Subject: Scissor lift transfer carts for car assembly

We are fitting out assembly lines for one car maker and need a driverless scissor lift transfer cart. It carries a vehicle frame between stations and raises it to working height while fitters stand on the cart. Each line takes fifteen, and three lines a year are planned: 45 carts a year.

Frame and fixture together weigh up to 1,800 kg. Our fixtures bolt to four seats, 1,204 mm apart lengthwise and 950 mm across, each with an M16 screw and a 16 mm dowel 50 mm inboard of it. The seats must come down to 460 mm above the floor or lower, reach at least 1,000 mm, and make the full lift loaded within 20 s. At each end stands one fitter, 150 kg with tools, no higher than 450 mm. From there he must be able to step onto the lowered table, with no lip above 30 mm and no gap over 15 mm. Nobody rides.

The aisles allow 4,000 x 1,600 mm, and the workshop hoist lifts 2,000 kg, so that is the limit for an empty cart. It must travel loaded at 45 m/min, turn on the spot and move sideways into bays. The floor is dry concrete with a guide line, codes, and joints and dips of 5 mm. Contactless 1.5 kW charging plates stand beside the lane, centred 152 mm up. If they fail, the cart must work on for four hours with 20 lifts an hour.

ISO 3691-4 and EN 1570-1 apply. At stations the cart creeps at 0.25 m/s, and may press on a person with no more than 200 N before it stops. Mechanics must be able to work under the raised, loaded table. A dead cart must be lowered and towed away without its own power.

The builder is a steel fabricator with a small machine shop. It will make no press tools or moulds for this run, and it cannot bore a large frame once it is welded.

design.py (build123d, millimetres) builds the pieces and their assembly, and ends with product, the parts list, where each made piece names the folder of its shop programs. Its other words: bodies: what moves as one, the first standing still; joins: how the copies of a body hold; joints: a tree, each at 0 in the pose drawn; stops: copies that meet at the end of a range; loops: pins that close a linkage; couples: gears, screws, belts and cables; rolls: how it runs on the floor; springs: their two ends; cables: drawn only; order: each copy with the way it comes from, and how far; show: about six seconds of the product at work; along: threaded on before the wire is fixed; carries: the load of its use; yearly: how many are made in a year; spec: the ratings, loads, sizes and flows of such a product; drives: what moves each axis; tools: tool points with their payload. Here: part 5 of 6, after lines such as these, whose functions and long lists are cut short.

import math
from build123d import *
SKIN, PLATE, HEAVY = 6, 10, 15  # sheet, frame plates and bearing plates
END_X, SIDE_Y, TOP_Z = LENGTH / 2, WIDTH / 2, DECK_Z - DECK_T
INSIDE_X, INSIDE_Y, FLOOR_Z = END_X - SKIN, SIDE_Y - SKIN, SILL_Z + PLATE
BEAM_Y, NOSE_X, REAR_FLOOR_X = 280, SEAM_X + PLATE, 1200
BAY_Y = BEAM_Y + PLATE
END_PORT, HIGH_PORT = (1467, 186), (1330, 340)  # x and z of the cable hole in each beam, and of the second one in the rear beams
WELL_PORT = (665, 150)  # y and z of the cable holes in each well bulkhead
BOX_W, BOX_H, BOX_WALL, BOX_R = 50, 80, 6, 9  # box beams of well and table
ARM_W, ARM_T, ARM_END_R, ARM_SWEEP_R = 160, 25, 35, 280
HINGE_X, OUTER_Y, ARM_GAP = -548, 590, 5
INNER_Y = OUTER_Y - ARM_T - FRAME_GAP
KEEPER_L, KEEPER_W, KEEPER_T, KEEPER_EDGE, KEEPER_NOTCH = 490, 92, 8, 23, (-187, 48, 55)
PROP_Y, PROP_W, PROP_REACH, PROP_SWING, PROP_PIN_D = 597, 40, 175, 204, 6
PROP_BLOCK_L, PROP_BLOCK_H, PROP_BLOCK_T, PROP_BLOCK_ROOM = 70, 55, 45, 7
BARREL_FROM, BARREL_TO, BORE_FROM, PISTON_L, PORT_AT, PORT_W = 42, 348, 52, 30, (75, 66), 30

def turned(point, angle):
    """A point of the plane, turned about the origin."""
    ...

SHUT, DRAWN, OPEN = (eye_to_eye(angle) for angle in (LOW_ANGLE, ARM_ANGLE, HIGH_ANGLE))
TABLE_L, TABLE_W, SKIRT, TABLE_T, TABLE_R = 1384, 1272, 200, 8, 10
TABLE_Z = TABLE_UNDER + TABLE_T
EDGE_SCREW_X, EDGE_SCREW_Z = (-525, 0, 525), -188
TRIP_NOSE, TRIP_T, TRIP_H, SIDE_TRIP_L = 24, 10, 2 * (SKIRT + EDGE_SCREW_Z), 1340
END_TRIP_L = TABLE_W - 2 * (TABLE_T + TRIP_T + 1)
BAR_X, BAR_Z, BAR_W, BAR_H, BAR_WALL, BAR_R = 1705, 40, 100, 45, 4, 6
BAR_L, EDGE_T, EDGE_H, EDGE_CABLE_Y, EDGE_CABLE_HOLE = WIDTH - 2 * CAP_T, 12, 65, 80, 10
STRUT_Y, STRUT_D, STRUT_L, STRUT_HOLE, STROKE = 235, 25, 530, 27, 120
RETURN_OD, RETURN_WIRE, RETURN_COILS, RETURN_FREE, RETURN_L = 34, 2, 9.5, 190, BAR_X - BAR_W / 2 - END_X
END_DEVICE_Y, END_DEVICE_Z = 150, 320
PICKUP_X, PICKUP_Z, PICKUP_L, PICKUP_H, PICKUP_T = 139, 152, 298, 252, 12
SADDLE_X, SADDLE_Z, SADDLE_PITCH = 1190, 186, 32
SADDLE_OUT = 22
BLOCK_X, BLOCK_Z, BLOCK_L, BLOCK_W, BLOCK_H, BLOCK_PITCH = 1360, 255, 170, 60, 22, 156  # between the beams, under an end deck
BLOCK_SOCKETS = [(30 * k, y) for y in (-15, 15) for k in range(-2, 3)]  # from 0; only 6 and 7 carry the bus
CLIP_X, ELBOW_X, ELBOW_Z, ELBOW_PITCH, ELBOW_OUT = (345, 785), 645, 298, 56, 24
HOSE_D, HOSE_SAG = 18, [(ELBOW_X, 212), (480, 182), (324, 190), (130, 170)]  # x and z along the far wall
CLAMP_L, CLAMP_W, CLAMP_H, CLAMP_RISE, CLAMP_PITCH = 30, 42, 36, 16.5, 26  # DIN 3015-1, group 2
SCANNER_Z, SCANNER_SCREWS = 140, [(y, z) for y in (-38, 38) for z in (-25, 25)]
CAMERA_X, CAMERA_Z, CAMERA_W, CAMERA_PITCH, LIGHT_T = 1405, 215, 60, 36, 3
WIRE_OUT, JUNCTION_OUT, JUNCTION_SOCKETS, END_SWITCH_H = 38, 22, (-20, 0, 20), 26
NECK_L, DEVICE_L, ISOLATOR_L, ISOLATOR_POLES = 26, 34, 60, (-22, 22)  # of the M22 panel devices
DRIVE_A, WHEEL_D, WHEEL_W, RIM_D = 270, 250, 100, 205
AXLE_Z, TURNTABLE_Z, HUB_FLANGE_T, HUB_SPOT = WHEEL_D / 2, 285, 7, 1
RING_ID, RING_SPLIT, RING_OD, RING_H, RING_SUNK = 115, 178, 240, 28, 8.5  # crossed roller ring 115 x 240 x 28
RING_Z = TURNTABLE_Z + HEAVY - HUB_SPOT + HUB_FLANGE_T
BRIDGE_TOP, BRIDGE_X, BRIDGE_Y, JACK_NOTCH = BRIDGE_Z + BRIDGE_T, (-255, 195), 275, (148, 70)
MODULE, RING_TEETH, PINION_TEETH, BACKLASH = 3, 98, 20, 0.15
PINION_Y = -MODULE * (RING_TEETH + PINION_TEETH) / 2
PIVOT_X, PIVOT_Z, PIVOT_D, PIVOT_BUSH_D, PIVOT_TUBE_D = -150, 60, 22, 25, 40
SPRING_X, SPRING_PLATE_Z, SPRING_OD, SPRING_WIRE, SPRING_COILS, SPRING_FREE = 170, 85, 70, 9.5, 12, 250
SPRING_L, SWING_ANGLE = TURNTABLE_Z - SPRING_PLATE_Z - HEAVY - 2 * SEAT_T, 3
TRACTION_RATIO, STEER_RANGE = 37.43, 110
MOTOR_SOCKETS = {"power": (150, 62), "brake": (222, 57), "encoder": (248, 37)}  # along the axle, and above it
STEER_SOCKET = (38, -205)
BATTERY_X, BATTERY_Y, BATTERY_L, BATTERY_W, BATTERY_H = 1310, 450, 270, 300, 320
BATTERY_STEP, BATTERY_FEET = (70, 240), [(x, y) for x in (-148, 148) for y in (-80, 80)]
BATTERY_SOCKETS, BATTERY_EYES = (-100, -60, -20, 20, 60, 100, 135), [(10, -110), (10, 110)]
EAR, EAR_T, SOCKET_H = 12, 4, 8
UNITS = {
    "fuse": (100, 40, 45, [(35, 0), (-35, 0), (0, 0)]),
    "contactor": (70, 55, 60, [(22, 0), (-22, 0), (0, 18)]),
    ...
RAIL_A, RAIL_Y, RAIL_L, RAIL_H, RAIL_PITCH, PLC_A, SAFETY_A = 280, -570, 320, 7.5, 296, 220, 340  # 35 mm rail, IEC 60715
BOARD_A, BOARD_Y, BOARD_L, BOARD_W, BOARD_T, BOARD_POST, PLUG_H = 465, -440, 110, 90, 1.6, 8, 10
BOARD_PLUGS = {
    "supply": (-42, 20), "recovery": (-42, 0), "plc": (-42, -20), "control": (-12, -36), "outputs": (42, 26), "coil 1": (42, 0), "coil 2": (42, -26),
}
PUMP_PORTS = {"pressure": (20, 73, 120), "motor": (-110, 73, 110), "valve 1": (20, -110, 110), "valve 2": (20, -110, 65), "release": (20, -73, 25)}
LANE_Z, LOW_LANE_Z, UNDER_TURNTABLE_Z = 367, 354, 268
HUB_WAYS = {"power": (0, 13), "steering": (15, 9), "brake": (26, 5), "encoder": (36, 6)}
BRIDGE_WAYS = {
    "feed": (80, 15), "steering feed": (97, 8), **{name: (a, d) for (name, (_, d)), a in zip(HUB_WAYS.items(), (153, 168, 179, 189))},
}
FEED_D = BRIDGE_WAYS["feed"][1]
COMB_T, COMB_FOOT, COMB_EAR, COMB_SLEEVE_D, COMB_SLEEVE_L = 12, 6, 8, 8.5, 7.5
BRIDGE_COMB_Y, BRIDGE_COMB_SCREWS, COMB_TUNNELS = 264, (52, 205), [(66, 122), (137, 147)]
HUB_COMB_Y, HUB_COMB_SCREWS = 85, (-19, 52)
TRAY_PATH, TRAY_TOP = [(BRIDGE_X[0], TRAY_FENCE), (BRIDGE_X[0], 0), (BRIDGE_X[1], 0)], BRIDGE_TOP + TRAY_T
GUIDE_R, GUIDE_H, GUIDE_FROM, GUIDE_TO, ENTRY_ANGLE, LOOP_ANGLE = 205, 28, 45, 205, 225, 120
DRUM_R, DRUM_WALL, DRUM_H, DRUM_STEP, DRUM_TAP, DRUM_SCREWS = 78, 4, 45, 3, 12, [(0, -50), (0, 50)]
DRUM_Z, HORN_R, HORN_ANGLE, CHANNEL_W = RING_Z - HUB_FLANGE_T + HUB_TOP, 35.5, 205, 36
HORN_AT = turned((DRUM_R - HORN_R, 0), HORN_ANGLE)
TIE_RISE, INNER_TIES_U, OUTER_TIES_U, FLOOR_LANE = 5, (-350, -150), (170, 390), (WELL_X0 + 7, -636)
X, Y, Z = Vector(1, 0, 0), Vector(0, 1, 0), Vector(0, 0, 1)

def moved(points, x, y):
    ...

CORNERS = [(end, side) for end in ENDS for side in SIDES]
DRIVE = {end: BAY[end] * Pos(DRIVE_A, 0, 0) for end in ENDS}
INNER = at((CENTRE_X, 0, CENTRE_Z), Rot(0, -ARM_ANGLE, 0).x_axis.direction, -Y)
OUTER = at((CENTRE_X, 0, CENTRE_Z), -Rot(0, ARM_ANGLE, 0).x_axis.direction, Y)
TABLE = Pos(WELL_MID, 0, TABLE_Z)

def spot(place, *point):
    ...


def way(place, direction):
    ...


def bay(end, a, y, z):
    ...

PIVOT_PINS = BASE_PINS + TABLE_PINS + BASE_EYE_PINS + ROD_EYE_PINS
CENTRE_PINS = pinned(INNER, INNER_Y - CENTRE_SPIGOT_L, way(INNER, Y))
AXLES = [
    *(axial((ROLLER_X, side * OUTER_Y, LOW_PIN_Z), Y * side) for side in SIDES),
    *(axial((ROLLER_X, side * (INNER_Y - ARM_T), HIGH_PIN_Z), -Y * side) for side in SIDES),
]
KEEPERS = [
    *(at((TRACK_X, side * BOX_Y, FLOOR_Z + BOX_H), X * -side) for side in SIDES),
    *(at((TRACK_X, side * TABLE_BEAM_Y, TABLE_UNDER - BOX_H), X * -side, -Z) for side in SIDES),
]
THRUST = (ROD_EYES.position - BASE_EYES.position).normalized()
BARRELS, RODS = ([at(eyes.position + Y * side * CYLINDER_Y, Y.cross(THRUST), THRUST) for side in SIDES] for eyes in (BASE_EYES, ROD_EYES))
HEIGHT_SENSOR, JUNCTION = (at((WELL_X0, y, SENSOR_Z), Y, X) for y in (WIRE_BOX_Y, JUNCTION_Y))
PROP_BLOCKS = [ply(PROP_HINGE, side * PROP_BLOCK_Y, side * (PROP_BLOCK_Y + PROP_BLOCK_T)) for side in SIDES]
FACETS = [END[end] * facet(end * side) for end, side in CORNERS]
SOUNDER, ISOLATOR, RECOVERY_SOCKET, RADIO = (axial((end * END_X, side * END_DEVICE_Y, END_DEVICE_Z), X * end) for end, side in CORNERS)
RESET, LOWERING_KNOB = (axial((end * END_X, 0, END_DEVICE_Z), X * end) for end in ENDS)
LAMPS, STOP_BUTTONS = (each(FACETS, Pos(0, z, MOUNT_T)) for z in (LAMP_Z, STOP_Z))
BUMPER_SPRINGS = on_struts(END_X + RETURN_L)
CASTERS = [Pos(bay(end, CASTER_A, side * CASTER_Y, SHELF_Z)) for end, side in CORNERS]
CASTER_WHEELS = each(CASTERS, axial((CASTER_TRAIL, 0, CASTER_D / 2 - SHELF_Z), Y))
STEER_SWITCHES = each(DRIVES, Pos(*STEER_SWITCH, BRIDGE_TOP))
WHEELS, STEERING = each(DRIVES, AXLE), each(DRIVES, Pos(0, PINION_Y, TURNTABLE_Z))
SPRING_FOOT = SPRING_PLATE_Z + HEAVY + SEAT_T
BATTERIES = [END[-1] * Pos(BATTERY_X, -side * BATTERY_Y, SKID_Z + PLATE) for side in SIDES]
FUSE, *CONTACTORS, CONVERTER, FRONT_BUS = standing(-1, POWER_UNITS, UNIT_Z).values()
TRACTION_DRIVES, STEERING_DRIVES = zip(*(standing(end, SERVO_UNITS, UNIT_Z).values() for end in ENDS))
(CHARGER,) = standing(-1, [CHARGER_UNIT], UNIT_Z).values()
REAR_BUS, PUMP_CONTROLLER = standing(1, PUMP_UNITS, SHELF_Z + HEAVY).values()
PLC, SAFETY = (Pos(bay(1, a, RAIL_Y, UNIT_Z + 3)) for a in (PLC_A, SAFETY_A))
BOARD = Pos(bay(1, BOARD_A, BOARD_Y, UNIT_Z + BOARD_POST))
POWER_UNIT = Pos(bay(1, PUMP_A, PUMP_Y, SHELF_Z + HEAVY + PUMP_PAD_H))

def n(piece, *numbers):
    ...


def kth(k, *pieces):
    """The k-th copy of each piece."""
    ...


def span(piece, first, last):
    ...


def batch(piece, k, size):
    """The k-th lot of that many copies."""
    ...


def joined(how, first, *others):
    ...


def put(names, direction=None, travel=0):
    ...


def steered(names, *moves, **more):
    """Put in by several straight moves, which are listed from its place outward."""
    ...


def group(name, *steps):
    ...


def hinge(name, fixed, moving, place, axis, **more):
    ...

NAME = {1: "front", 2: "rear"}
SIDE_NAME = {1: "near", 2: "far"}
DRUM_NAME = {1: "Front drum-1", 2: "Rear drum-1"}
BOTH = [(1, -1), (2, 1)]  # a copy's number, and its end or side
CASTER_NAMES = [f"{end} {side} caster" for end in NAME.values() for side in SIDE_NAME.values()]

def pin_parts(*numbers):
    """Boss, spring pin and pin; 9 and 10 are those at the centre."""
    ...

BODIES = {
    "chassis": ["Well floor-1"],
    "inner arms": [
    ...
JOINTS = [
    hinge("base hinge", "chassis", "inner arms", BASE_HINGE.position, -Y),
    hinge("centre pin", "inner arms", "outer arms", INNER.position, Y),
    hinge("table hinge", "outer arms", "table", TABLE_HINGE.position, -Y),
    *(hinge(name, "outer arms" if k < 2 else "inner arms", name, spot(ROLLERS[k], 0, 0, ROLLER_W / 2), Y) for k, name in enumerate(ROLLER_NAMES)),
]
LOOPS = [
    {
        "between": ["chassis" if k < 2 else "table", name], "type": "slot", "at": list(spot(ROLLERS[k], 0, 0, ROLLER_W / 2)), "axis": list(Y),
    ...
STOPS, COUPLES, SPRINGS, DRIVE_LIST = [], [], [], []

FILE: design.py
LIFT_LOW, LIFT_HIGH = SHUT - DRAWN, OPEN - DRAWN
for k, side in SIDE_NAME.items():
    BODIES |= {
        f"{side} barrel": kth(k, "Cylinder barrel", "Eye bush"), f"{side} rod": [f"Cylinder rod-{k}", f"Eye bush-{k + 2}"],
        f"{side} prop": kth(k, "Service prop", "Prop spindle", "Prop pin", "Prop sleeve"),
    }
    name = "lift" if k == 1 else "far lift"
    JOINTS += [
        hinge(f"{side} cylinder pivot", "outer arms", f"{side} barrel", BARRELS[k - 1].position, Y),
        {
            "name": name, "type": "slide", "on": f"{side} barrel", "moves": f"{side} rod", "at": list(spot(BARRELS[k - 1], 0, 0, BARREL_TO)),
            "axis": list(THRUST), **({"range": [LIFT_LOW, LIFT_HIGH]} if k == 1 else {}),
        },
        hinge(f"{side} prop", "chassis", f"{side} prop", PROP_BLOCKS[k - 1].position, -Y, range=[0, PROP_SWING], after={"lift": LIFT_HIGH}),
    ]
    STOPS += [{"joint": f"{side} prop", "at": value, "between": kth(k, "Service prop", seat)} for value, seat in ((0, "Keeper"), (PROP_SWING, "Track"))]
    LOOPS.append({"between": ["inner arms", f"{side} rod"], "at": list(RODS[k - 1].position), "axis": list(Y)})
STOPS += [
    {"joint": "lift", "at": LIFT_LOW, "between": ["Rest screw-1", "Rest post-1"]},
    {"joint": "lift", "at": LIFT_HIGH, "between": ["Cylinder rod-1", "Cylinder barrel-1"]},
]
# Two cylinders on one oil line: each gives 70 kN at 140 bar and 80 kN at the relief valve, and 8 L/min move both at 13 mm/s.
DRIVE_LIST.append({"joint": "lift", "by": ["Cylinder barrel-1", "Cylinder rod-1"], "rated": 140000, "peak": 160000, "speed": 13, "brake": True})
for k, end in BOTH:
    name, place = NAME[k], DRIVE[end]
    turntable, swing, wheel, rotor, pinion, bumper = (f"{name} {part}" for part in ("turntable", "swing arm", "wheel", "rotor", "pinion", "bumper"))
    BODIES |= {
        turntable: [
            *kth(k, "Turntable", "Inner race", "Steering hub", "Steering gearbox", "Steering motor"),
            *kth(k, "Swing pin", "Guide rod", "Draw sleeve", "Drop nut", "Spring", "Spring seat"), *batch("Swing washer", k, 2), *batch("Swing shim", k, 4),
            *batch("Inner race screw", k, 12), *batch("Gearbox screw", k, 4), *batch("Hanger", k, 2), *batch("Swing clip", k, 2),
            *batch("Hub comb", k, 2), *batch("Comb sleeve", k + 2, 4), *batch("Comb screw", k + 2, 4),
            DRUM_NAME[k], *batch("Comb sleeve", k + 8, 2), *batch("Comb screw", k + 8, 2),
            *batch("Stop post", k, 3)[1:], *batch("Post screw", k, 3)[1:],
        ],
        pinion: [f"{piece}-{k}" for piece in ("Pinion", "Steering shaft", "Set screw")],
        swing: [
            *kth(k, "Swing arm", "Pivot tube", "Spring plate", "Wheel gearbox", "Traction motor", "Traction brake", "Traction encoder"),
            *batch("Swing bush", k, 2), *batch("Flange screw", k, 6), f"Lower seat-{k}",
        ],
        wheel: [f"Wheel hub-{k}", f"Wheel centre-{k}", f"Tyre-{k}", *batch("Wheel screw", k, 6)],
        rotor: [f"Traction rotor-{k}"],
        bumper: [
            *kth(k, "Bumper bar", "Safety edge"), *batch("Cap screw", k, 4),
            *(
                copy for piece in ("Bumper cap", "Bar grommet", "Bumper strut", "Strut pin", "Strut collar", "Collar pin", "Strut buffer")
                for copy in batch(piece, k, 2)
            ),
        ],
    }
    JOINTS += [
        hinge(f"{name} steering", "chassis", turntable, spot(place, 0, 0, RING_Z + RING_H / 2), Z, range=[-STEER_RANGE, STEER_RANGE]),
        hinge(pinion, turntable, pinion, spot(place, 0, PINION_Y, TURNTABLE_Z), Z),
        hinge(f"{name} suspension", turntable, swing, spot(place, PIVOT_X, 0, PIVOT_Z), way(place, Y), range=[-SWING_ANGLE, 0]),
        hinge(wheel, swing, wheel, spot(place, 0, 0, AXLE_Z), -Y),
        hinge(rotor, swing, rotor, spot(place, 0, 120, AXLE_Z), -Y),
        {
            "name": bumper, "type": "slide", "on": "chassis", "moves": bumper, "at": [end * INSIDE_X, -STRUT_Y, BAR_Z], "axis": [-end, 0, 0],
            "range": [0, STROKE],
        },
    ]
    STOPS += [
        {"joint": bumper, "at": 0, "between": [f"Strut buffer-{2 * k - 1}", f"Strut bearing-{4 * k - 3}"]},
        {"joint": bumper, "at": STROKE, "between": [f"Strut collar-{2 * k - 1}", f"Strut bearing-{4 * k - 2}"]},
    ]
    SPRINGS += [
        {"copy": f"Bumper spring-{j}", "from": ["chassis", list(spot(BUMPER_SPRINGS[j - 1], 0, 0, RETURN_L))], "to": [bumper, list(BUMPER_SPRINGS[j - 1].position)]}
        for j in (2 * k - 1, 2 * k)
    ]
    # The wheel rises 8 over a bump, and drops 8 into a dip until the draw sleeve holds it. A level floor allows only the first half
    STOPS.append({"joint": f"{name} suspension", "at": -SWING_ANGLE, "between": kth(k, "Lower seat", "Spring seat")})
    COUPLES += [
        {
            "follows": pinion, "drive": f"{name} steering", "ratio": RING_TEETH / PINION_TEETH, "between": [f"Pinion-{k}", f"Ring gear-{k}"],
            "planet": True,
        },
        {"follows": rotor, "drive": wheel, "ratio": -TRACTION_RATIO, "between": [f"Traction rotor-{k}", f"Wheel hub-{k}"], "unit": True},
    ]
    SPRINGS.append({
        "copy": f"Spring-{k}", "from": [turntable, list(spot(place, SPRING_X, 0, SPRING_FOOT + SPRING_L))],
        "to": [swing, list(spot(place, SPRING_X, 0, SPRING_FOOT))],
    })
    # Steering: 1.27 N m x 196 x 0.9. Traction: 5 N m x 37.43, less the losses, at 50 m/min.
    DRIVE_LIST += [
        {"joint": f"{name} steering", "by": [f"Steering motor-{k}", f"Steering shaft-{k}"], "rated": 224, "peak": 450, "speed": 90},
        {"joint": wheel, "by": [f"Traction motor-{k}", f"Traction rotor-{k}"], "rated": 143, "peak": 290, "speed": 382, "brake": True},
    ]
for k, name in enumerate(CASTER_NAMES, 1):
    BODIES |= {name: [f"Caster fork-{k}"], f"{name} wheel": [f"Caster wheel-{k}"]}
    JOINTS += [
        hinge(name, "chassis", name, spot(CASTERS[k - 1], 0, 0, -22), Z),
        hinge(f"{name} wheel", name, f"{name} wheel", CASTER_WHEELS[k - 1].position, -Y),
    ]

# All welds are MAG fillets, but for the butt welds between the side walls and the rear skin, which are ground flush.
# The plates at the seam are welded from their inner sides only; a tray's guide is stitched on by TIG, from outside. No bead is drawn
WALLS = ["Near wall-1", "Far wall-1"]
JOINS = [
    *joined(
        "weld", "Well floor-1", n("Well bulkhead", 1, 2), WALLS, n("Box beam", 1, 2), n("Track", 1, 2), span("Limit block", 1, 4),
        span("Hinge lug", 1, 4), n("Rest post", 1, 2),
    ),
    *joined("weld", "Well bulkhead-1", WALLS, n("Front beam", 1, 2), n("Bridge ledge", 1, 2), n("Front shelf", 1, 2), n("Box beam", 1, 2)),
    *joined("weld", "Well bulkhead-2", WALLS, n("Rear beam", 1, 2), n("Bridge ledge", 5, 6), n("Rear shelf", 1, 2), n("Box beam", 1, 2)),
    *joined("weld", "End bulkhead-1", WALLS, n("Front beam", 1, 2), n("Bridge ledge", 3, 4), n("Front shelf", 1, 2)),
    *joined("weld", "End skin-2", WALLS, n("Rear beam", 1, 2), n("Rear floor", 1, 2), n("Rear shelf", 1, 2)),
    *joined("weld", "Back wall-1", n("Battery floor", 1, 2)),
    *joined("weld", "End skin-1", "Back wall-1", n("Nose beam", 1, 2), n("Battery floor", 1, 2)),
    *joined(
        "weld", "Table shell-1", n("End skirt", 1, 2), n("Table beam", 1, 2), n("Cross beam", 1, 2), n("Track", 3, 4), span("Limit block", 5, 8),
        span("Hinge lug", 5, 8), span("Rest leg", 1, 4),
    ),
    *joined("weld", "Torque tube-1", n("Inner arm", 1, 2), span("Rod lug", 1, 4)),
    *joined("weld", "Foot tube-1", n("Outer arm", 1, 2), span("Cylinder lug", 1, 4)),
    *joined("weld", "Inner tie-1", n("Inner arm", 1, 2)),
    *joined("weld", "Outer tie-1", n("Outer arm", 1, 2)),
    *(
        [pin_parts(k)[0], host, "weld"]
        for k, host in enumerate([*n("Hinge lug", 1, 3, 5, 7), *n("Cylinder lug", 1, 3), *n("Rod lug", 1, 3), *n("Inner arm", 1, 2)], 1)
    ),
    *([*pin_parts(k)[:2], "press"] for k in range(1, 11)),
    *([*kth(k, "Strut collar", "Collar pin"), "press"] for k in range(1, 5)),
    *([f"Bush-{k}", host, "press"] for k, host in enumerate([*n("Inner arm", 1, 2), *n("Outer arm", 1, 2), *span("Roller", 1, 4)], 1)),
    *([f"Eye bush-{k}", host, "press"] for k, host in enumerate([*n("Cylinder barrel", 1, 2), *n("Cylinder rod", 1, 2)], 1)),
    *([f"Roller axle-{k}", host, "press"] for k, host in enumerate([*n("Outer arm", 1, 2), *n("Inner arm", 1, 2)], 1)),
    *joined("clamp", "Rail-1", "PLC-1", "Safety controller-1", n("Rail stop", 1, 2)),
    *([f"Tie mount-{k}", host, "glue"] for k, host in enumerate([*n("Inner arm", 2, 2), *n("Outer arm", 2, 2), *["Well floor-1"] * 4], 1)),
    *([f"Roller clip-{k}", f"Roller axle-{k}", "snap"] for k in range(1, 5)),
    *(
        join
        for k, host in enumerate([*span("Bridge comb", 1, 4), *span("Hub comb", 1, 4), *DRUM_NAME.values()], 1)
        for join in joined("press", host, batch("Comb sleeve", k, 2))
    ),
    *joined("magnet", "Table shell-1", "Wire clamp-1"),
]
for k in (1, 2):
    JOINS += [
        *joined("weld", WALLS[k - 1], f"Box beam-{k}", f"Front shelf-{k}", f"Rear shelf-{k}", n("Lifting boss", k, k + 2)),
        *joined("weld", f"Prop block-{k}", f"Box beam-{k}", WALLS[k - 1]),
        *joined("weld", f"Nose beam-{k}", "Back wall-1", f"Battery floor-{k}", f"Bumper plate-{k}", n("Deck lug", k, k + 2)),
        *joined("weld", f"Front beam-{k}", n("Bridge ledge", k, k + 2), f"Front shelf-{k}", n("Deck lug", k + 4, k + 6)),
        *joined("weld", f"Rear beam-{k}", n("Bridge ledge", k + 4, k + 6), f"Rear shelf-{k}", f"Rear floor-{k}", f"Bumper plate-{k + 2}"),
        *joined("weld", f"Rear beam-{k}", n("Deck lug", *range(k + 8, 17, 2))),
        *joined("weld", f"Front shelf-{k}", f"Lifting boss-{k}"),
        *joined("weld", f"Rear shelf-{k}", f"Lifting boss-{k + 2}"),
        *joined("weld", f"End skirt-{k}", batch("Rest leg", k, 2)),
        *joined("weld", f"Table beam-{k}", n("Cross beam", 1, 2), n("End skirt", 1, 2)),
        *joined("weld", f"Turntable-{k}", batch("Hanger", k, 2), f"Spring seat-{k}"),
        *joined("weld", f"Swing arm-{k}", f"Pivot tube-{k}", f"Spring plate-{k}"),
        *joined("weld", f"Spring plate-{k}", f"Lower seat-{k}"),
        *joined("weld", f"Cable tray-{k}", f"Tray guide-{k}"),
        *joined("press", f"Pivot tube-{k}", batch("Swing bush", k, 2)),
        *joined("snap", f"Swing pin-{k}", batch("Swing clip", k, 2)),
        *joined("press", f"Outer arm-{k}", f"Centre bush-{k}"),
        *joined("press", f"Service prop-{k}", f"Prop pin-{k}"),
        *joined("press", f"Bumper bar-{k}", batch("Strut pin", k, 2)),
        *joined("glue", f"Bumper bar-{k}", f"Safety edge-{k}"),
        *joined("clamp", f"Notch trim-{k}", f"Nose beam-{k}"),
        *joined("clamp", f"Window trim-{k}", "End bulkhead-1"),
    ]


def both_sides(steps):
    """steps(number, outward) for the near and then the far side."""
    return [step for k, side in BOTH for step in steps(k, Y * side)]


def lug_with_boss(lug, boss, outward):
    return group(f"lug {boss}", put(lug), put(pin_parts(boss)[0], -outward if boss <= 8 else outward, 50))


def pin_in(k, direction, *farther):
    """A scissor pin, and the spring pin that holds it."""
    across_pin = way((PIVOT_PINS + CENTRE_PINS)[k - 1], Y)
    return [
        steered(pin_parts(k)[-1], direction * 125, *farther),
        steered(pin_parts(k)[1], *([across_pin * 250, -X * 100] if k in (3, 4) else [across_pin * (72 if k <= 8 else 90)])),
    ]


def roller_on(k):
    out = way(AXLES[k - 1], Z)
    return [
        put(f"Roller axle-{k}", out, 30), group(f"roller {k}", put(f"Roller-{k}"), put(f"Bush-{4 + k}", out, 35)), put(f"@roller {k}", out, 45),
        put(f"Thrust washer-{8 + k}", out, 15), put(f"Roller clip-{k}", out, 10),
    ]


def drive_module(k, end):
    out, name = way(DRIVE[end], Y), NAME[k]
    return [
        group(
            f"{name} swing arm", put(f"Swing arm-{k}"), put(f"Pivot tube-{k}", -out, 40),
            group(f"{name} spring foot", put(f"Spring plate-{k}"), put(f"Lower seat-{k}", Z, 20)),
            put(f"@{name} spring foot", -out, 20), put(f"Swing bush-{2 * k - 1}", -out, 30), put(f"Swing bush-{2 * k}", out, 30),
            put(kth(k, "Wheel gearbox", "Wheel hub", "Traction motor", "Traction rotor", "Traction brake", "Traction encoder"), -out, 220),
            put(batch("Flange screw", k, 6), out, 32), put([f"Wheel centre-{k}", f"Tyre-{k}"], -out, 120), put(batch("Wheel screw", k, 6), -out, 30),
        ),
        group(
            f"{name} turntable", put(f"Turntable-{k}"), put(f"Spring seat-{k}", -Z, 20), put(batch("Hanger", k, 2), -Z, 20),
            put(batch("Hub comb", k, 2), -Z, 20), put(batch("Comb sleeve", k + 2, 4), -Z, 15), put(batch("Comb screw", k + 2, 4), -Z, 30),
            put(kth(k, "Steering gearbox", "Steering motor", "Steering shaft"), -Z, 60),
            put(batch("Gearbox screw", k, 4), Z, 30),
            put(f"Pinion-{k}", Z, 45), put(f"Set screw-{k}", -out, 12), put(f"Guide rod-{k}", Z, 265), put(f"Spring-{k}", -Z, 250),
            # The arm is pinned and shimmed while it hangs open on the slack spring; then the draw sleeve pulls it up
            put(f"@{name} swing arm", -Z, 260), put(batch("Swing washer", k, 2), -Z, 60), put(n("Swing shim", 4 * k - 3, 4 * k - 1), -Z, 60),
            put(f"Swing pin-{k}", out, 215), put(f"Swing shim-{4 * k - 2}", -out, 12), put(f"Swing shim-{4 * k}", out, 12),
            put(f"Swing clip-{2 * k - 1}", -out, 8), put(f"Swing clip-{2 * k}", out, 8),
            put(f"Draw sleeve-{k}", -Z, 105), put(f"Drop nut-{k}", -Z, 30),
            put(f"Steering hub-{k}", Z, 15), put(batch("Stop post", k, 3)[1:], Z, 15), put(batch("Post screw", k, 3)[1:], Z, 35),
        ),
        group(
            f"{name} drive", put(f"Drive bridge-{k}"), put([f"Inner race-{k}", f"Outer race-{k}"], -Z, 30),
            put(batch("Outer race screw", k, 12), -Z, 45), put(f"Ring gear-{k}", -Z, 40), put(batch("Ring gear screw", k, 6), Z, 40),
            put(f"Stop post-{3 * k - 2}", -Z, 15), put(f"Post screw-{3 * k - 2}", -Z, 35),
            put(f"@{name} turntable", -Z, 60), put(batch("Inner race screw", k, 12), Z, 55), put(f"Steering switch-{k}", Z, 55),
        ),
        steered(f"@{name} drive", -X * end * 14, Z * 420), put(batch("Bridge screw", k, 4), Z, 40),
        group(f"{name} tray", put(f"Cable tray-{k}"), put(f"Tray guide-{k}", Z, 20)), put(f"@{name} tray", Z, 50), put(batch("Tray screw", k, 4), Z, 20),
        put(DRUM_NAME[k], Z, 60), put(batch("Comb sleeve", k + 8, 2), Z, 50), put(batch("Comb screw", k + 8, 2), Z, 60),
        put(batch("Bridge comb", k, 2), Z, 40), put(batch("Comb sleeve", k, 4), Z, 15), put(batch("Comb screw", k, 4), Z, 35),
    ]


def end_fittings(k, end):
    out, name = X * end, NAME[k]
    steps = [
        put([f"Left skid-{k}", f"Right skid-{k}"], -Z, 20), put(batch("Skid screw", k, 6), -Z, 30),
        put(batch("Strut bearing", k, 4), -Z, 60), put(n("Bumper screw", *(8 * k - j for j in (7, 6, 3, 2))), -out, 20),
        put(n("Bumper screw", *(8 * k - j for j in (5, 4, 1, 0))), out, 20), put(batch("Strut buffer", k, 2), -Z, 60), put(batch("Strut collar", k, 2), -Z, 60),
        group(
            f"{name} bumper", put(f"Bumper bar-{k}"), put(batch("Bumper strut", k, 2), -out, 110), put(batch("Strut pin", k, 2), Z, 50),
            put(f"Bumper cap-{2 * k - 1}", -Y * end, 100), put(f"Bumper cap-{2 * k}", Y * end, 100), put(batch("Cap screw", k, 4), Z, 15),
            put(f"Safety edge-{k}", out, 15), put(batch("Bumper spring", k, 2), -out, 440),
        ),
        put(f"@{name} bumper", out, 290), put(batch("Collar pin", k, 2), Z, 45), put(f"Scanner-{k}", out, 20),
        put(batch("Scanner screw", k, 4), -out, 15),
        group(f"{name} camera", put(f"Camera bracket-{k}"), put(f"Camera-{k}", -Z, 15), put(batch("Camera screw", k, 2), Z, 15)),
        put(f"@{name} camera", Z, 250), put(batch("Camera bracket screw", k, 2), -out, 12),
        put(kth(1, *(["Sounder", "Reset button"] if k == 1 else ["Recovery socket", "Radio", "Lowering knob"])), out, 40),
        put(n("Panel nut", *([9, 10] if k == 1 else [11, 12, 13])), -out, 32),
        put(batch("Skin grommet", k, 2), out, 12), put(batch("Bar grommet", k, 2), -out, 12), put(f"Sweeper-{k}", -Z, 40),
        put(batch("Sweeper screw", k, 2), out, 15),
    ]
    for corner in (2 * k - 1, 2 * k):
        normal, outward = way(FACETS[corner - 1], Z), Y * CORNERS[corner - 1][1]
        steps += [
            group(
                f"corner {corner}", put(f"Lamp mount-{corner}"), put(kth(corner, "Lamp", "Stop button"), normal, 40),
                put(n("Panel nut", corner, corner + 4), -normal, 32),
            ),
            put(f"@corner {corner}", normal, 40), put(batch("Mount screw", corner, 2), normal, 20),
            steered(f"Field block-{corner}", -outward * 80, Z * 200), steered(batch("Block screw", corner, 2), -outward * 60, Z * 200),
            steered(f"Cable saddle-{corner}", -outward * 30, *([Z * 250] if k == 1 else [-X * 100, -Z * 200])),
            put(batch("Side screw", corner, 2), outward, 15),
            put(f"Lifting plug-{corner}", outward, 25), steered(f"Cable bush-{corner}", -out * 15, -outward * 60, Z * 260),
            put(f"Cable bush-{corner + 4}", -outward, 15),
        ]
    return steps


def panel_in(k, name, units, screws, *more):
    return [
        group(name, put(f"{name}-1"), put(units, Z, 20), put(span("Unit screw", *screws), Z, 15), *more),
        put(f"@{name}", Z, 170), put(batch("Panel screw", k, 4), Z, 30),
    ]


ORDER = [
    # The chassis is welded, then painted
    put("Well floor-1"),
    *both_sides(lambda k, out: [lug_with_boss(f"Hinge lug-{2 * k - 1}", k, out), put(f"@lug {k}", Z, 20), put(f"Hinge lug-{2 * k}", Z, 20)]),
    put(span("Limit block", 1, 4), Z, 20), put(n("Track", 1, 2), Z, 70), put(n("Box beam", 1, 2), Z, 20), put(n("Well bulkhead", 1, 2), Z, 100),
    put([*n("Front beam", 1, 2), *n("Rear beam", 1, 2)], Z, 380), put(span("Bridge ledge", 1, 8), Z, 80),
    put([*n("Front shelf", 1, 2), *n("Rear shelf", 1, 2)], Z, 200), put(span("Lifting boss", 1, 4), Z, 30), put(n("Rest post", 1, 2), Z, 20),
    put(n("Prop block", 1, 2), Z, 20), put(span("Deck lug", 5, 16), Z, 20), put("End bulkhead-1", -X, 30),
    *both_sides(lambda k, out: [put(WALLS[k - 1], out, 60)]),
    put("End skin-2", X, 420), put(n("Rear floor", 1, 2), -Z, 40), put(n("Bumper plate", 3, 4), -Z, 80),
    group(
        "nose", put("Back wall-1"), put(n("Nose beam", 1, 2), -X, 30), put(n("Battery floor", 1, 2), -X, 400), put(span("Deck lug", 1, 4), Z, 20),
        put(n("Bumper plate", 1, 2), -Z, 80), put("End skin-1", -X, 420),
    ),
    put("@nose", -X, 30), steered(span("Nose bolt", 1, 8), -X * 110, Z * 330),
    put(n("Notch trim", 1, 2), Z, 60), steered(n("Window trim", 1, 2), Z * 14, X * 60, Z * 70),
    *both_sides(lambda k, out: [put(f"Cable bush-{k + 8}", -out, 15)]),
    # Ends and running gear
    *(step for k, end in BOTH for step in end_fittings(k, end) + drive_module(k, end)),
    *(put([f"Caster plate-{k}", f"Caster fork-{k}", f"Caster wheel-{k}"], -Z, 200) for k in range(1, 5)), put(span("Caster screw", 1, 16), -Z, 30),
    # The well's fittings
    steered(n("Tie mount", 5, 6), Z * 12, X * 60, Z * 400), steered(n("Tie mount", 7, 8), Z * 12, Y * 30, Z * 400),
    steered("Hose clip-1", -Y * 60, Z * 230), put("Side screw-11", Y, 15),
    put("Charging pickup-1", -Y, 20), put(span("Pickup screw", 1, 4), -Y, 20),
    steered("Hose elbow-1", -Y * 60, Z * 120), steered(n("Elbow screw", 1, 2), -Y * 60, Z * 120), put(["Height sensor-1", "Well junction-1"], X, 20),
    put(span("Sensor screw", 1, 4), X, 15), put("Hose union-1", X, 20), steered(n("Tee screw", 3, 4), X * 60, Z * 350),
    put(n("Hose clamp", 1, 2), Z, 20), put(span("Clamp screw", 1, 4), Z, 50),
    # The scissor
    group(
        # The torque tube is welded to both arms all round before its lugs go on
        "inner frame", put("Torque tube-1"),
        lug_with_boss("Inner arm-1", 9, -Y), put("@lug 9", -Y, 50), put("Inner tie-1", Y, 30), lug_with_boss("Inner arm-2", 10, Y),
        put("@lug 10", Y, 50),
        *both_sides(lambda k, out: [
            put(f"Rod lug-{2 * k}", way(INNER, X), 100), lug_with_boss(f"Rod lug-{2 * k - 1}", k + 6, out), put(f"@lug {k + 6}", way(INNER, X), 100),
        ]),
        *both_sides(lambda k, out: [put(f"Bush-{k}", out, 30), *roller_on(k + 2)]),
        put("Tube grommet-1", -way(INNER, X), 15), put("Hose clamp-3", -way(INNER, Y), 20), put(n("Clamp screw", 5, 6), -way(INNER, Y), 50),
    ),
    group(
        "scissor", put("Foot tube-1"),
        *both_sides(lambda k, out: [
            lug_with_boss(f"Cylinder lug-{2 * k - 1}", k + 4, out), put(f"@lug {k + 4}", way(OUTER, X), 80),
            put(f"Cylinder lug-{2 * k}", way(OUTER, X), 80),
        ]),
        put("Outer arm-1", -Y, 30), put("Outer tie-1", Y, 30), put("Outer arm-2", Y, 30),
        *both_sides(lambda k, out: [put([f"Centre bush-{k}", f"Bush-{k + 2}"], out, 30), *roller_on(k)]),
        put("Hose tee-1", way(OUTER, X), 20), put(n("Tee screw", 1, 2), way(OUTER, X), 45),
        put("@inner frame", way(INNER, X), 900), put(n("Centre washer", 1, 2), Z, 160),
        *both_sides(lambda k, out: [
            *pin_in(k + 8, out), group(f"cylinder {k}", put(kth(k, "Cylinder barrel", "Cylinder rod")), put(n("Eye bush", k, k + 2), out, 50)),
            put(f"@cylinder {k}", Z + X * 0.3, 300), *pin_in(k + 4, -out), *pin_in(k + 6, -out),
        ]),
    ),
    put("@scissor", Z, 400), put(span("Thrust washer", 1, 4), Z - X * 0.1, 150), *both_sides(lambda k, out: pin_in(k, -out, X * 300, Z * 1000)),
    *both_sides(lambda k, out: [
        steered(
            f"Keeper-{k}", -out * 45, Z * 300,
            turn={"at": list(spot(KEEPERS[k - 1], 0, -KEEPER_EDGE, KEEPER_T + 25)), "axis": list(way(KEEPERS[k - 1], X)), "angle": 90},
        ),
        steered(batch("Keeper screw", k, 4), Z * 20, -out * 40, Z * 260),
    ]),
    put(n("End switch", 1, 2), Z, 15), steered(n("Cable clip", 1, 2), Y * 50, Z * 260), put(n("Side screw", 9, 10), -Y, 15),
    *both_sides(lambda k, out: [steered(f"Prop sleeve-{k}", -out * 10, Z * 280)]), put(n("Service prop", 1, 2), Z, 280),
    *both_sides(lambda k, out: [put(f"Prop spindle-{k}", out, 110), put(f"Prop pin-{k}", Z, 50)]),
    put(n("Tie mount", 1, 2), -Y, 12),
    # The table
    group(
        "table", put("Table shell-1"),
        *both_sides(lambda k, out: [
            put(f"Hinge lug-{2 * k + 4}", -Z, 20), lug_with_boss(f"Hinge lug-{2 * k + 3}", k + 2, out), put(f"@lug {k + 2}", -Z, 20),
        ]),
        put(span("Limit block", 5, 8), -Z, 20), put(n("Track", 3, 4), -Z, 70), put(n("Table beam", 1, 2), -Z, 20), put(n("Cross beam", 1, 2), -Z, 90),
        put(n("End skirt", 1, 2), -Z, 230), put(span("Rest leg", 1, 4), -Z, 200),
        *(
            step for k in range(1, 5)
            for step in (group(f"rest {k}", put(f"Rest screw-{k}"), put(f"Rest nut-{k}", Z, 55)), put(f"@rest {k}", -Z, 45))
        ),
        put(span("Table pad", 1, 4), Z, 20), put(span("Pad screw", 1, 16), Z, 30), put("Wire clamp-1", -Z, 230),
    ),
    put("@table", Z, 260), steered(span("Thrust washer", 5, 8), X * 150, -Z * 250, -X * 400), *both_sides(lambda k, out: pin_in(k + 2, out)),
    steered(n("Keeper", 3, 4), -Z * 160, X * 600), steered(span("Keeper screw", 9, 16), -Z * 160, X * 600),
    *both_sides(lambda k, out: [put(f"Side trip edge-{k}", -Z, 60), put(batch("Trip edge screw", k, 3), out, 20)]),
    *(step for k, end in BOTH for step in (put(f"End trip edge-{k}", -Z, 60), put(batch("Trip edge screw", k + 2, 3), X * end, 20))),
    put(n("Tie mount", 3, 4), Y, 12),
    # Power and controls; the batteries go in last
    put(span("Rubber mount", 1, 4), Z, 20), put("Power unit-1", Z, 170), put(span("Pump screw", 1, 4), Z, 35),
    put(["Bus block-2", "Pump controller-1"], Z, 170), put(span("Unit screw", 21, 24), Z, 15), put("Isolator-1", X, 45), put("Panel nut-14", -X, 35),
    *panel_in(1, "Drive panel", ["Traction drive-1", "Steering drive-1", "Charger-1"], (1, 6)),
    *panel_in(2, "Power panel", ["Main fuse-1", *n("Contactor", 1, 2), "Converter-1", "Bus block-1"], (7, 16)),
    *panel_in(
        3, "Control panel", ["Traction drive-2", "Steering drive-2", "Rail-1"], (17, 20), put(n("Rail screw", 1, 2), Z, 15), put("PLC-1", -X, 170),
        put("Safety controller-1", X, 160), put("Rail stop-1", -X, 40), put("Rail stop-2", X, 50),
        put(span("Board spacer", 1, 4), Z, 15), put("Interface board-1", Z, 15), put(span("Board screw", 1, 4), Z, 20),
    ),
    put(n("Battery", 1, 2), Z, 350), put(span("Battery screw", 1, 8), Z, 20),
    put(["Nose deck-1", "Front deck-1", "Rear deck-1"], Z, 30), put(span("Deck screw", 1, 16), Z, 25), put(span("Grip", 1, 8), Z, 20),
    put(span("Grip screw", 1, 16), Z, 15),
]

# ================================================================ Cables and hoses
# Supply rails
#   48 V power, 200 A: both battery packs in parallel, isolator, main fuse, two contactors in series, front bus block,
#     and through the far box beam the rear bus block; single cores of 35 mm2. The charger feeds the near pack's fused port with 30 A.
#     The bus blocks feed each traction drive and the pump controller from a way fused 63 A, with 2 x 10 mm2,
#     and each steering drive from a way of its own, fused 20 A, with 2 x 2.5 mm2.
#   48 V control, 10 A: the main fuse holder's tap feeds the converter.
#   24 V, 8.3 A of the converter's 10: the interface board, fused 10 A. One branch of 5 A gives 3.6 A to the PLC and the safety controller,
#     and from there to the field blocks and the drives' logic; the other gives 3.8 A to the safe outputs for both valves and both brakes.
#     On a dead cart a hand battery feeds this rail, and nothing else, through the recovery socket and a diode on the board.
# Loads
#   Traction motors, 37 A and 75 A peak: traction drives, 4 x 6 mm2. Their encoders: the same drives, a cable each.
#   Wheel brakes, 1 A each: each by a cable of its own on a safe output of the safety controller that switches both poles; nothing else feeds them.
#   Steering motors, 11 A and 22 A peak, and their encoders: steering drives, one hybrid cable.
#   Pump motor, 60 A: pump controller, 2 x 10 mm2. Contactor coils, 0.45 A each: the interface board's outputs, clamped at 20 V to drop fast.
#   Lowering valves, two in series, 0.9 A each: each on a safe output of the safety controller that switches both poles, with its
#     poppet switch in the same cable. Either one holds the table, and one that fails to close forbids the next lowering.
#   Stop buttons, the reset button, bumper edges, scanners, lamps, sounder and end switches: the nearest field block.
#   Cameras and radio: the PLC's Ethernet switch, a cable each, which also carries their 24 V.
#   Height sensor and the table's trip edges: the well junction, and through it the rear near field block.
#   Steering switches: the safe input of their traction drives. No scanner sees the flanks, so with a wheel more than 18 degrees off straight
#     the drives are held to 0.1 m/s and the sounder is on; the cart crabs or spins only in bays that are closed to people.
#   The contactors' mirror contacts come back in the coils' cables, and in series through the board to the safety controller.
# The four cables of each steering hub are chain cables. Of the 85 degrees that lie on the drum, steering winds 77 on or off;
# their loop is drawn as lying still
# Each lead is one sheath with all its cores, supply and return; its plugs are not drawn
# A stop button, an edge or a scanner makes the safety controller drop both brake coils, both contactors, both lowering valves and
# safe torque off, which goes to the drives with the CAN cable; the brakes close by their springs within 0.1 s of the touch.
# With the recovery socket's cap off, the contactors cannot close; a reset then opens the brakes for towing, and any stop sets them again.
# After a trip edge and a reset, the table may only rise.
RED_CORE, BLACK_CORE, MOTOR_CORE, SIGNAL, BUS_CORE = "red rubber", "black rubber", "orange rubber", "dark grey rubber", "purple rubber"
DATA_CORE = "green rubber"
BEND = 3.6  # diameters
LINK_Z, LOW_LINK_Z, VALVE_LINK_Z, DATA_Z, TOP_LINK_Z, FEED_LINK_Z = 345, 328, 336.5, 360, 376, 303
BESIDE = 5  # cables that share a bush or a plug lie this far from its middle
SWERVES = {70: 21, 82: 29, 92: 37, 102: 44, 110: 51, 118: 58, 142: 58, 80: 32, 97: 50}  # each lane's place beside the tray's guide
HIGH_DROP_A, LOW_DROP_A, HIGH_DUCT_Z, LOW_DUCT_Z = 35, 75, 75, 50


def cable(d, finish, *corners):
    """Through corners, which are rounded. A body's name or a radius among them holds for the corners after it."""
    body, radius, points = "chassis", 0, []
    for corner in corners:
        if isinstance(corner, str):
            body = corner
        elif isinstance(corner, (int, float)):
            radius = corner
        else:
            points.append((body, Vector(corner), radius or BEND * d))
    ways = [(b[1] - a[1]).normalized() for a, b in zip(points, points[1:])]
    through = [(*points[0][:2], ways[0])]
    for (body, point, radius), before, after in zip(points[1:], ways, ways[1:]):
        reach = radius * math.tan(math.radians(before.get_angle(after)) / 2)
        ends = [(body, point - before * reach, before), (body, point + after * reach, after)] if reach > 1 else [(body, point, after)]
        through += [one for one in ends if (one[1] - through[-1][1]).length > 1]
    through.append((*points[-1][:2], ways[-1]))
    return {"d": d, "finish": finish, "through": [[body, list(point), list(heading)] for body, point, heading in through]}


def free_hose(*held):
    """It bends freely between the points that it passes: body, point and heading."""
    return {"d": HOSE_D, "finish": "black rubber", "through": [[body, list(point), list(heading)] for body, point, heading in held]}


def sockets(place, kind):
    _, _, height, points = UNITS[kind]
    return [spot(place, x, y, height + SOCKET_H) for x, y in points]


def socket(place, kind, k):
    return sockets(place, kind)[k]


def cell(pack, k):
    return spot(BATTERIES[pack], (BATTERY_STEP[0] - BATTERY_L) / 2, BATTERY_SOCKETS[k], BATTERY_STEP[1] + SOCKET_H)


def plug(name):
    return spot(BOARD, *BOARD_PLUGS[name], BOARD_T + PLUG_H)


def up(point, z):
    """From a socket straight up."""
    return [point, Vector(point.X, point.Y, z)]


def down(point, z):
    return up(point, z)[::-1]


def hop(start, end, z, *via):
    return [*up(start, z), *via, *down(end, z)]


def duct(first, y, low, z0, z1):
    """Down through the shelf of the first end, along a box beam, and up at the other end."""
    a, z = (LOW_DROP_A, LOW_DUCT_Z) if low else (HIGH_DROP_A, HIGH_DUCT_Z)
    return [bay(first, a, y, z0), bay(first, a, y, z), bay(-first, a, y, z), bay(-first, a, y, z1)]


def past_tray(end, a, z):
    """Across a bridge to the near side in lane a, swerving between the tray's guide and its fence."""
    return [bay(end, lane, y, z) for lane, y in ((a, 200), (SWERVES[a], 70), (SWERVES[a], -70), (a, -200))]


def to_board(a, name, k):
    """Over the rear bridge in lane a, then along the near beam to the board."""
    y = -BAY_Y - 12 - 9 * k
    across = [bay(1, a, 400, LOW_LANE_Z), *past_tray(1, a, LOW_LANE_Z), bay(1, a, y, LOW_LANE_Z)]
    return [*across, bay(1, 400 - 20 * k, y, LOW_LANE_Z), *down(plug(name), LOW_LANE_Z)]


def to_block(corner, k, x, z):
    """From x and z between the beams, along a lane of its own into socket k of a field block."""
    (end, side), (u, v), face = CORNERS[corner], BLOCK_SOCKETS[k], BEAM_Y - BLOCK_H - 6
    lane = side * (face - 56 + 7 * (k % 5))
    return [(end * x, lane, z), (end * (BLOCK_X + u), lane, BLOCK_Z + v), (end * (BLOCK_X + u), side * face, BLOCK_Z + v)]


def along_wall(corner, level):
    """Through a corner's saddle and round to the bush in its beam, at the upper or the lower level."""
    (end, side), y, z = CORNERS[corner], INSIDE_Y - SADDLE_OUT, END_PORT[1] + level * BESIDE
    return [(end * x, side * y, z) for x, y in ((SADDLE_X - 60 + 8 * level, y), (1400, y), (END_PORT[0] + BESIDE, 620))]


def wall_to_block(corner, level, k):
    return [*along_wall(corner, level), *to_block(corner, k, END_PORT[0] + BESIDE, END_PORT[1] + level * BESIDE)]


def to_nose(z, x, low):
    """From the rear along the near box beam and through the window, then down at x behind the battery."""
    return [*duct(1, -680, low, z, z), bay(-1, 250, -680, z), bay(-1, 410, -605, z), (-x, -605, z)]


def round_about(centre, radius, start, stop):
    """The corners of a plane arc between two angles."""
    count = math.ceil(abs(stop - start) / 90)
    step = (stop - start) / count
    return moved([turned((radius / math.cos(math.radians(step / 2)), 0), start + step * (k + 0.5)) for k in range(count)], *centre)


def to_motor(k, end, name):
    """From the bridge's comb along the tray's guide, back round the drum and its horn, and down through the hub to the comb below."""
    (a, d), beside = BRIDGE_WAYS[name], HUB_WAYS[name][0]
    out = d / 2 + sum(other + 0.5 for _, other in list(HUB_WAYS.values())[: list(HUB_WAYS).index(name)])
    outer, inner, z, down_r = GUIDE_R - out, DRUM_R + out, TRAY_TOP + d / 2, 3.3 * d
    turn = LOOP_ANGLE + 0.4 * out  # the inner loops roll farther, so they lie back
    corners = [bay(end, a, -228, LANE_Z), bay(end, a, -195, z), bay(end, a, DRIVE_A - a - outer * math.sqrt(2), z)]
    for centre, radius, start, stop in (
        ((0, 0), outer, ENTRY_ANGLE, turn), (turned(((outer + inner) / 2, 0), turn), (outer - inner) / 2, turn, turn - 180),
        ((0, 0), inner, turn, HORN_ANGLE), (HORN_AT, HORN_R + out, HORN_ANGLE, 360),
    ):
        corners += [radius, *(bay(end, DRIVE_A + x, y, z) for x, y in round_about(centre, radius, start, stop))]
    x, y, side = HORN_AT[0] + HORN_R + out, HORN_AT[1] + down_r, -1 if name == "steering" else 1
    return [
        *corners, down_r, bay(end, DRIVE_A + x, y, z), f"{NAME[k]} turntable", bay(end, DRIVE_A + x, y, UNDER_TURNTABLE_Z),
        0, spot(DRIVE[end], beside, side * (HUB_COMB_Y - COMB_T / 2), UNDER_TURNTABLE_Z),
    ]


def brake_lead(k, end):
    """From its safe output to a drive's brake lane; the front one runs in the near box beam."""
    start, a = socket(SAFETY, "safety", 7 + k), BRIDGE_WAYS["brake"][0]
    first = [*up(start, LOW_LINK_Z), bay(1, 360, -654, LOW_LINK_Z), *duct(1, -654, True, LOW_LINK_Z, DATA_Z)] if k == 1 else up(start, TOP_LINK_Z)
    return [*first, *(bay(end, a, y, z) for y, z in ((-500, TOP_LINK_Z), (-430, TOP_LINK_Z), (-385, LANE_Z)))]


def drive_cables(k, end):
    traction, steering = sockets(TRACTION_DRIVES[k - 1], "traction"), sockets(STEERING_DRIVES[k - 1], "steering")
    place, z, bus = DRIVE[end], UNDER_TURNTABLE_Z, sockets([FRONT_BUS, REAR_BUS][k - 1], "bus")
    lane, thick = ({name: one[j] for name, one in BRIDGE_WAYS.items()} for j in (0, 1))
    cables = [
        cable(FEED_D, BLACK_CORE, *hop(bus[3], traction[0], LANE_Z, bay(end, lane["feed"], 540, LANE_Z), *past_tray(end, lane["feed"], LANE_Z))),
        cable(
            thick["steering feed"], BLACK_CORE, *up(bus[5], LANE_Z), bay(end, lane["steering feed"], 480, LANE_Z),
            *past_tray(end, lane["steering feed"], LANE_Z), bay(end, lane["steering feed"], -350, LANE_Z),
            *(bay(end, a, -475, FEED_LINK_Z) for a in (lane["steering feed"], 270)), *down(steering[2], FEED_LINK_Z),
        ),
        cable(6, BUS_CORE, *hop(traction[4], steering[1], LOW_LINK_Z, bay(end, 245, -490, LOW_LINK_Z))),
        cable(
            thick["steering"], MOTOR_CORE, *up(steering[0], LANE_Z), bay(end, lane["steering"], -490, LANE_Z), *to_motor(k, end, "steering"),
            *(spot(place, x, y, height) for x, y, height in ((HUB_WAYS["steering"][0], -112, z), (75, PINION_Y, z))),
            *(spot(STEERING[k - 1], x, 0, STEER_SOCKET[1]) for x in (75, STEER_SOCKET[0])),
        ),
    ]
    lead, a = spot(STEER_SWITCHES[k - 1], -6, 0, 7), sum(COMB_TUNNELS[1]) / 2
    cables.append(cable(
        4, SIGNAL, lead, bay(end, a, lead.Y, LOW_LANE_Z), *(past_tray(end, a, LOW_LANE_Z) if lead.Y > 0 else []),
        bay(end, a, -BRIDGE_Y - 2, LOW_LANE_Z), bay(end, a, -BAY_Y - 2, 342), *down(traction[5], 342),
    ))
    for name, start in (("brake", brake_lead(k, end)), ("power", up(traction[1], LANE_Z)), ("encoder", up(traction[2], LANE_Z))):
        (x, d), (y, height) = HUB_WAYS[name], MOTOR_SOCKETS[name]
        cables.append(cable(
            d, SIGNAL if x else MOTOR_CORE, *start, *to_motor(k, end, name), *([spot(place, x, y - 45, z)] if x else []), spot(place, 0, y, z),
            f"{NAME[k]} swing arm", spot(place, 0, y, AXLE_Z + height),
        ))
    return cables


def end_cables(k, end):
    near, far, x = 2 * k - 2, 2 * k - 1, END_PORT[0]
    cables = [
        cable(5, BUS_CORE, to_block(near, 7, 0, 0)[-1], to_block(far, 7, 0, 0)[-1]),
        cable(5, SIGNAL, (end * INSIDE_X, 0, SCANNER_Z), (end * x, 0, SCANNER_Z), *to_block(near, 2, x, SCANNER_Z)),
    ]
    for corner in (near, far):
        side = CORNERS[corner][1]
        y, gap = side * EDGE_CABLE_Y, END_X + RETURN_L / 2
        # An edge's lead stands in a bow, which rises as the bar slides back
        cables.append(cable(
            4, SIGNAL, f"{NAME[k]} bumper", (end * (BAR_X + BAR_W / 2), y, BAR_Z), (end * (gap + 60), y, BAR_Z),
            "chassis", (end * (gap - 40), y, BAR_Z + 50), (end * (END_X + 16), y, BAR_Z), (end * x, y, BAR_Z), (end * x, y, 110), *to_block(corner, 1, x, 110),
        ))
        for s, level, device in ((4, 1, LAMPS[corner]), (3, -1, STOP_BUTTONS[corner])):
            z = END_PORT[1] + level * BESIDE
            cables.append(cable(
                5, SIGNAL, spot(device, 0, 0, -DEVICE_L), *up(spot(device, 0, 0, 6 * level - DEVICE_L - 26), z), (end * (x - BESIDE), side * 606, z),
                *to_block(corner, s, x - BESIDE, z),
            ))
    return cables


def from_camera(end):
    return [(end * (CAMERA_X + CAMERA_W / 2 + SOCKET_H), 0, END_PORT[1]), (end * (END_PORT[0] + BESIDE), 0, END_PORT[1])]


def trip_lead(end, side, at_end):
    """Where a lead leaves the top of a trip edge, near that corner of the table."""
    x, y = (TABLE_L / 2 - SKIN - TRIP_T / 2, END_TRIP_L / 2 - 11) if at_end else (SIDE_TRIP_L / 2 - 50, TABLE_W / 2 - TABLE_T - TRIP_T / 2)
    return spot(TABLE, end * x, side * y, EDGE_SCREW_Z + TRIP_H / 2)


def junction(k, z):
    return up(spot(JUNCTION, JUNCTION_SOCKETS[k], -20 - SOCKET_H, JUNCTION_OUT), z)


def pump_port(name, out):
    port = Vector(PUMP_PORTS[name])
    return [spot(POWER_UNIT, *port), spot(POWER_UNIT, *port + Y * math.copysign(out, port.Y))]


FUSED, FRONT, REAR = sockets(FUSE, "fuse"), sockets(FRONT_BUS, "bus"), sockets(REAR_BUS, "bus")
POLES = [spot(ISOLATOR, x, 0, -SKIN - ISOLATOR_L - SOCKET_H) for x in ISOLATOR_POLES]
PIPE_Y, PIPE_Z, TRIP_LINK_Z = INSIDE_Y - ELBOW_OUT, 358, TABLE_Z + EDGE_SCREW_Z + TRIP_H / 2 + 40
INNER_LANE, OUTER_LANE, FLOOR_LANE_Z = INNER_Y - ARM_T - TIE_RISE, OUTER_Y + TIE_RISE, FLOOR_Z + TIE_RISE
OVER_BLOCK_Z, HOSE_Z = FLOOR_Z + BOX_H + PROP_BLOCK_H + 5, FLOOR_Z + CLAMP_RISE
CABLES = [
    # 48 V
    cable(12, RED_CORE, *hop(cell(0, 0), cell(1, 5), LINK_Z)),
    cable(12, BLACK_CORE, *hop(cell(0, 1), cell(1, 4), LINK_Z + 15)),
    cable(12, RED_CORE, *up(cell(1, 0), LINK_Z), (-1234, 440, LINK_Z), (-1234, POLES[1].Y, LINK_Z), POLES[1] + X * 80, POLES[1]),
    cable(
        12, RED_CORE, POLES[0], (-1188, POLES[0].Y, END_DEVICE_Z), (-1188, 195, END_DEVICE_Z), (-1188, 255, LINK_Z), (-1188, 450, LINK_Z),
        *down(FUSED[0], LINK_Z),
    ),
    cable(12, RED_CORE, *hop(FUSED[1], socket(CONTACTORS[0], "contactor", 0), LINK_Z)),
    cable(12, RED_CORE, *hop(*(socket(place, "contactor", 1) for place in CONTACTORS), LINK_Z)),
    cable(12, RED_CORE, *hop(socket(CONTACTORS[1], "contactor", 0), FRONT[2], LINK_Z)),
    cable(12, BLACK_CORE, *hop(cell(1, 1), FRONT[6], LINK_Z)),
    *(
        cable(
            12, finish, *up(FRONT[k], LOW_LINK_Z + 15 * k), *duct(-1, 658 + 14 * k, True, LOW_LINK_Z + 15 * k, 318 + 15 * k),
            *down(REAR[k], 318 + 15 * k),
        )
        for k, finish in enumerate((RED_CORE, BLACK_CORE))
    ),
    cable(FEED_D, BLACK_CORE, *hop(REAR[4], socket(PUMP_CONTROLLER, "pump", 1), LINK_Z - 10, bay(1, 330, 650, LINK_Z - 10))),
    cable(FEED_D, MOTOR_CORE, *pump_port("motor", 55), *down(socket(PUMP_CONTROLLER, "pump", 0), pump_port("motor", 0)[0].Z)),
    cable(5, RED_CORE, *hop(FUSED[2], socket(CONVERTER, "converter", 1), LOW_LINK_Z)),
    cable(5, BLACK_CORE, *hop(FRONT[4], socket(CONVERTER, "converter", 0), LOW_LINK_Z - 10)),
    # Charging
    cable(
        8, MOTOR_CORE, (PICKUP_X, -INSIDE_Y, WELL_PORT[1]), (PICKUP_X, -WELL_PORT[0], WELL_PORT[1]),
        *up(bay(-1, 100, -WELL_PORT[0], WELL_PORT[1]), LINK_Z), *down(socket(CHARGER, "charger", 0), LINK_Z),
    ),
    cable(8, RED_CORE, *hop(socket(CHARGER, "charger", 4), cell(0, 6) + X * BESIDE, LINK_Z)),
    cable(8, BLACK_CORE, *hop(socket(CHARGER, "charger", 3), cell(0, 6) - X * BESIDE, LINK_Z + 12)),
    # 24 V
    cable(
        7, SIGNAL, *up(socket(CONVERTER, "converter", 2), 310), bay(-1, 330, 683, 310), *duct(-1, 683, False, 310, 335), *to_board(82, "supply", 3),
    ),
    *(
        cable(
            5, SIGNAL, *up(socket(place, "contactor", 2), 322 - 7 * k), bay(-1, 22 + 13 * k, 390 + 100 * k, 322 - 7 * k),
            *duct(-1, 672 - 10 * k, False, 322 - 7 * k, 326 - 9 * k), *to_board(92 + 10 * k, f"coil {2 - k}", 2 - k),
        )
        for k, place in enumerate(CONTACTORS)
    ),
    cable(5, SIGNAL, *hop(plug("outputs"), socket(SAFETY, "safety", 7), 333)),
    *(
        cable(
            5, SIGNAL, *pump_port(f"valve {k + 1}", 40 + 12 * k), bay(1, 110 + 8 * k, 320 - 12 * k, LOW_LANE_Z), *past_tray(1, 110 + 8 * k, LOW_LANE_Z),
            *(bay(1, a + 8 * k, 7 * k - 302, z) for a, z in ((110, LOW_LANE_Z), (205, LOW_LANE_Z), (245, VALVE_LINK_Z))),
            bay(1, 245 + 8 * k, RAIL_Y + 65 * k, VALVE_LINK_Z), *down(socket(SAFETY, "safety", 5 + k), VALVE_LINK_Z),
        )
        for k in (0, 1)
    ),
    cable(7, SIGNAL, *hop(plug("plc"), socket(PLC, "plc", 1), LINK_Z)),
    cable(6, SIGNAL, *hop(plug("control"), socket(SAFETY, "safety", 4), LINK_Z)),
    cable(7, BUS_CORE, *hop(socket(PLC, "plc", 2), socket(SAFETY, "safety", 3), LOW_LANE_Z)),
    # CAN with safe torque off, and the field blocks' trunks
    cable(
        5, BUS_CORE, *up(socket(PUMP_CONTROLLER, "pump", 2), 305), bay(1, 420, 572, 305), bay(1, 70, 572, 305), bay(1, 70, 400, LOW_LANE_Z),
        *past_tray(1, 70, LOW_LANE_Z), bay(1, 70, -500, LOW_LANE_Z), *down(socket(PLC, "plc", 0), LOW_LANE_Z),
    ),
    cable(6, BUS_CORE, *hop(socket(SAFETY, "safety", 2), socket(TRACTION_DRIVES[1], "traction", 3), LANE_Z, bay(1, 120, -510, LANE_Z))),
    cable(
        6, BUS_CORE, *up(socket(STEERING_DRIVES[1], "steering", 3), 315), bay(1, 330, -505, 315), bay(1, 60, -505, 315),
        *duct(1, -654, False, 315, LOW_LINK_Z), *down(socket(TRACTION_DRIVES[0], "traction", 3), LOW_LINK_Z),
    ),
    cable(6, BUS_CORE, *hop(socket(STEERING_DRIVES[0], "steering", 3), socket(CHARGER, "charger", 1), LANE_Z)),
    cable(5, BUS_CORE, *hop(socket(CHARGER, "charger", 2), cell(0, 3), 333)),
    cable(5, BUS_CORE, *hop(cell(0, 2), cell(1, 3), 373)),
    cable(7, BUS_CORE, *up(socket(SAFETY, "safety", 0), LINK_Z), *to_nose(LINK_Z, 1120, True), *wall_to_block(0, -1, 6)),
    cable(
        7, BUS_CORE, *up(socket(SAFETY, "safety", 1), HIGH_PORT[1]), bay(1, 355, -622, HIGH_PORT[1]), (HIGH_PORT[0] - BESIDE, -622, HIGH_PORT[1]),
        *to_block(2, 6, HIGH_PORT[0] - BESIDE, HIGH_PORT[1]),
    ),
    *(one for k, end in BOTH for one in drive_cables(k, end) + end_cables(k, end)),
    *(
        cable(5, SIGNAL, *(spot(device, 0, 0, -DEVICE_L - out) for out in (0, lead)), *to_block(0, k, END_X - DEVICE_L - lead, END_DEVICE_Z))
        for device, k, lead in ((SOUNDER, 9, 25), (RESET, 8, 45))
    ),
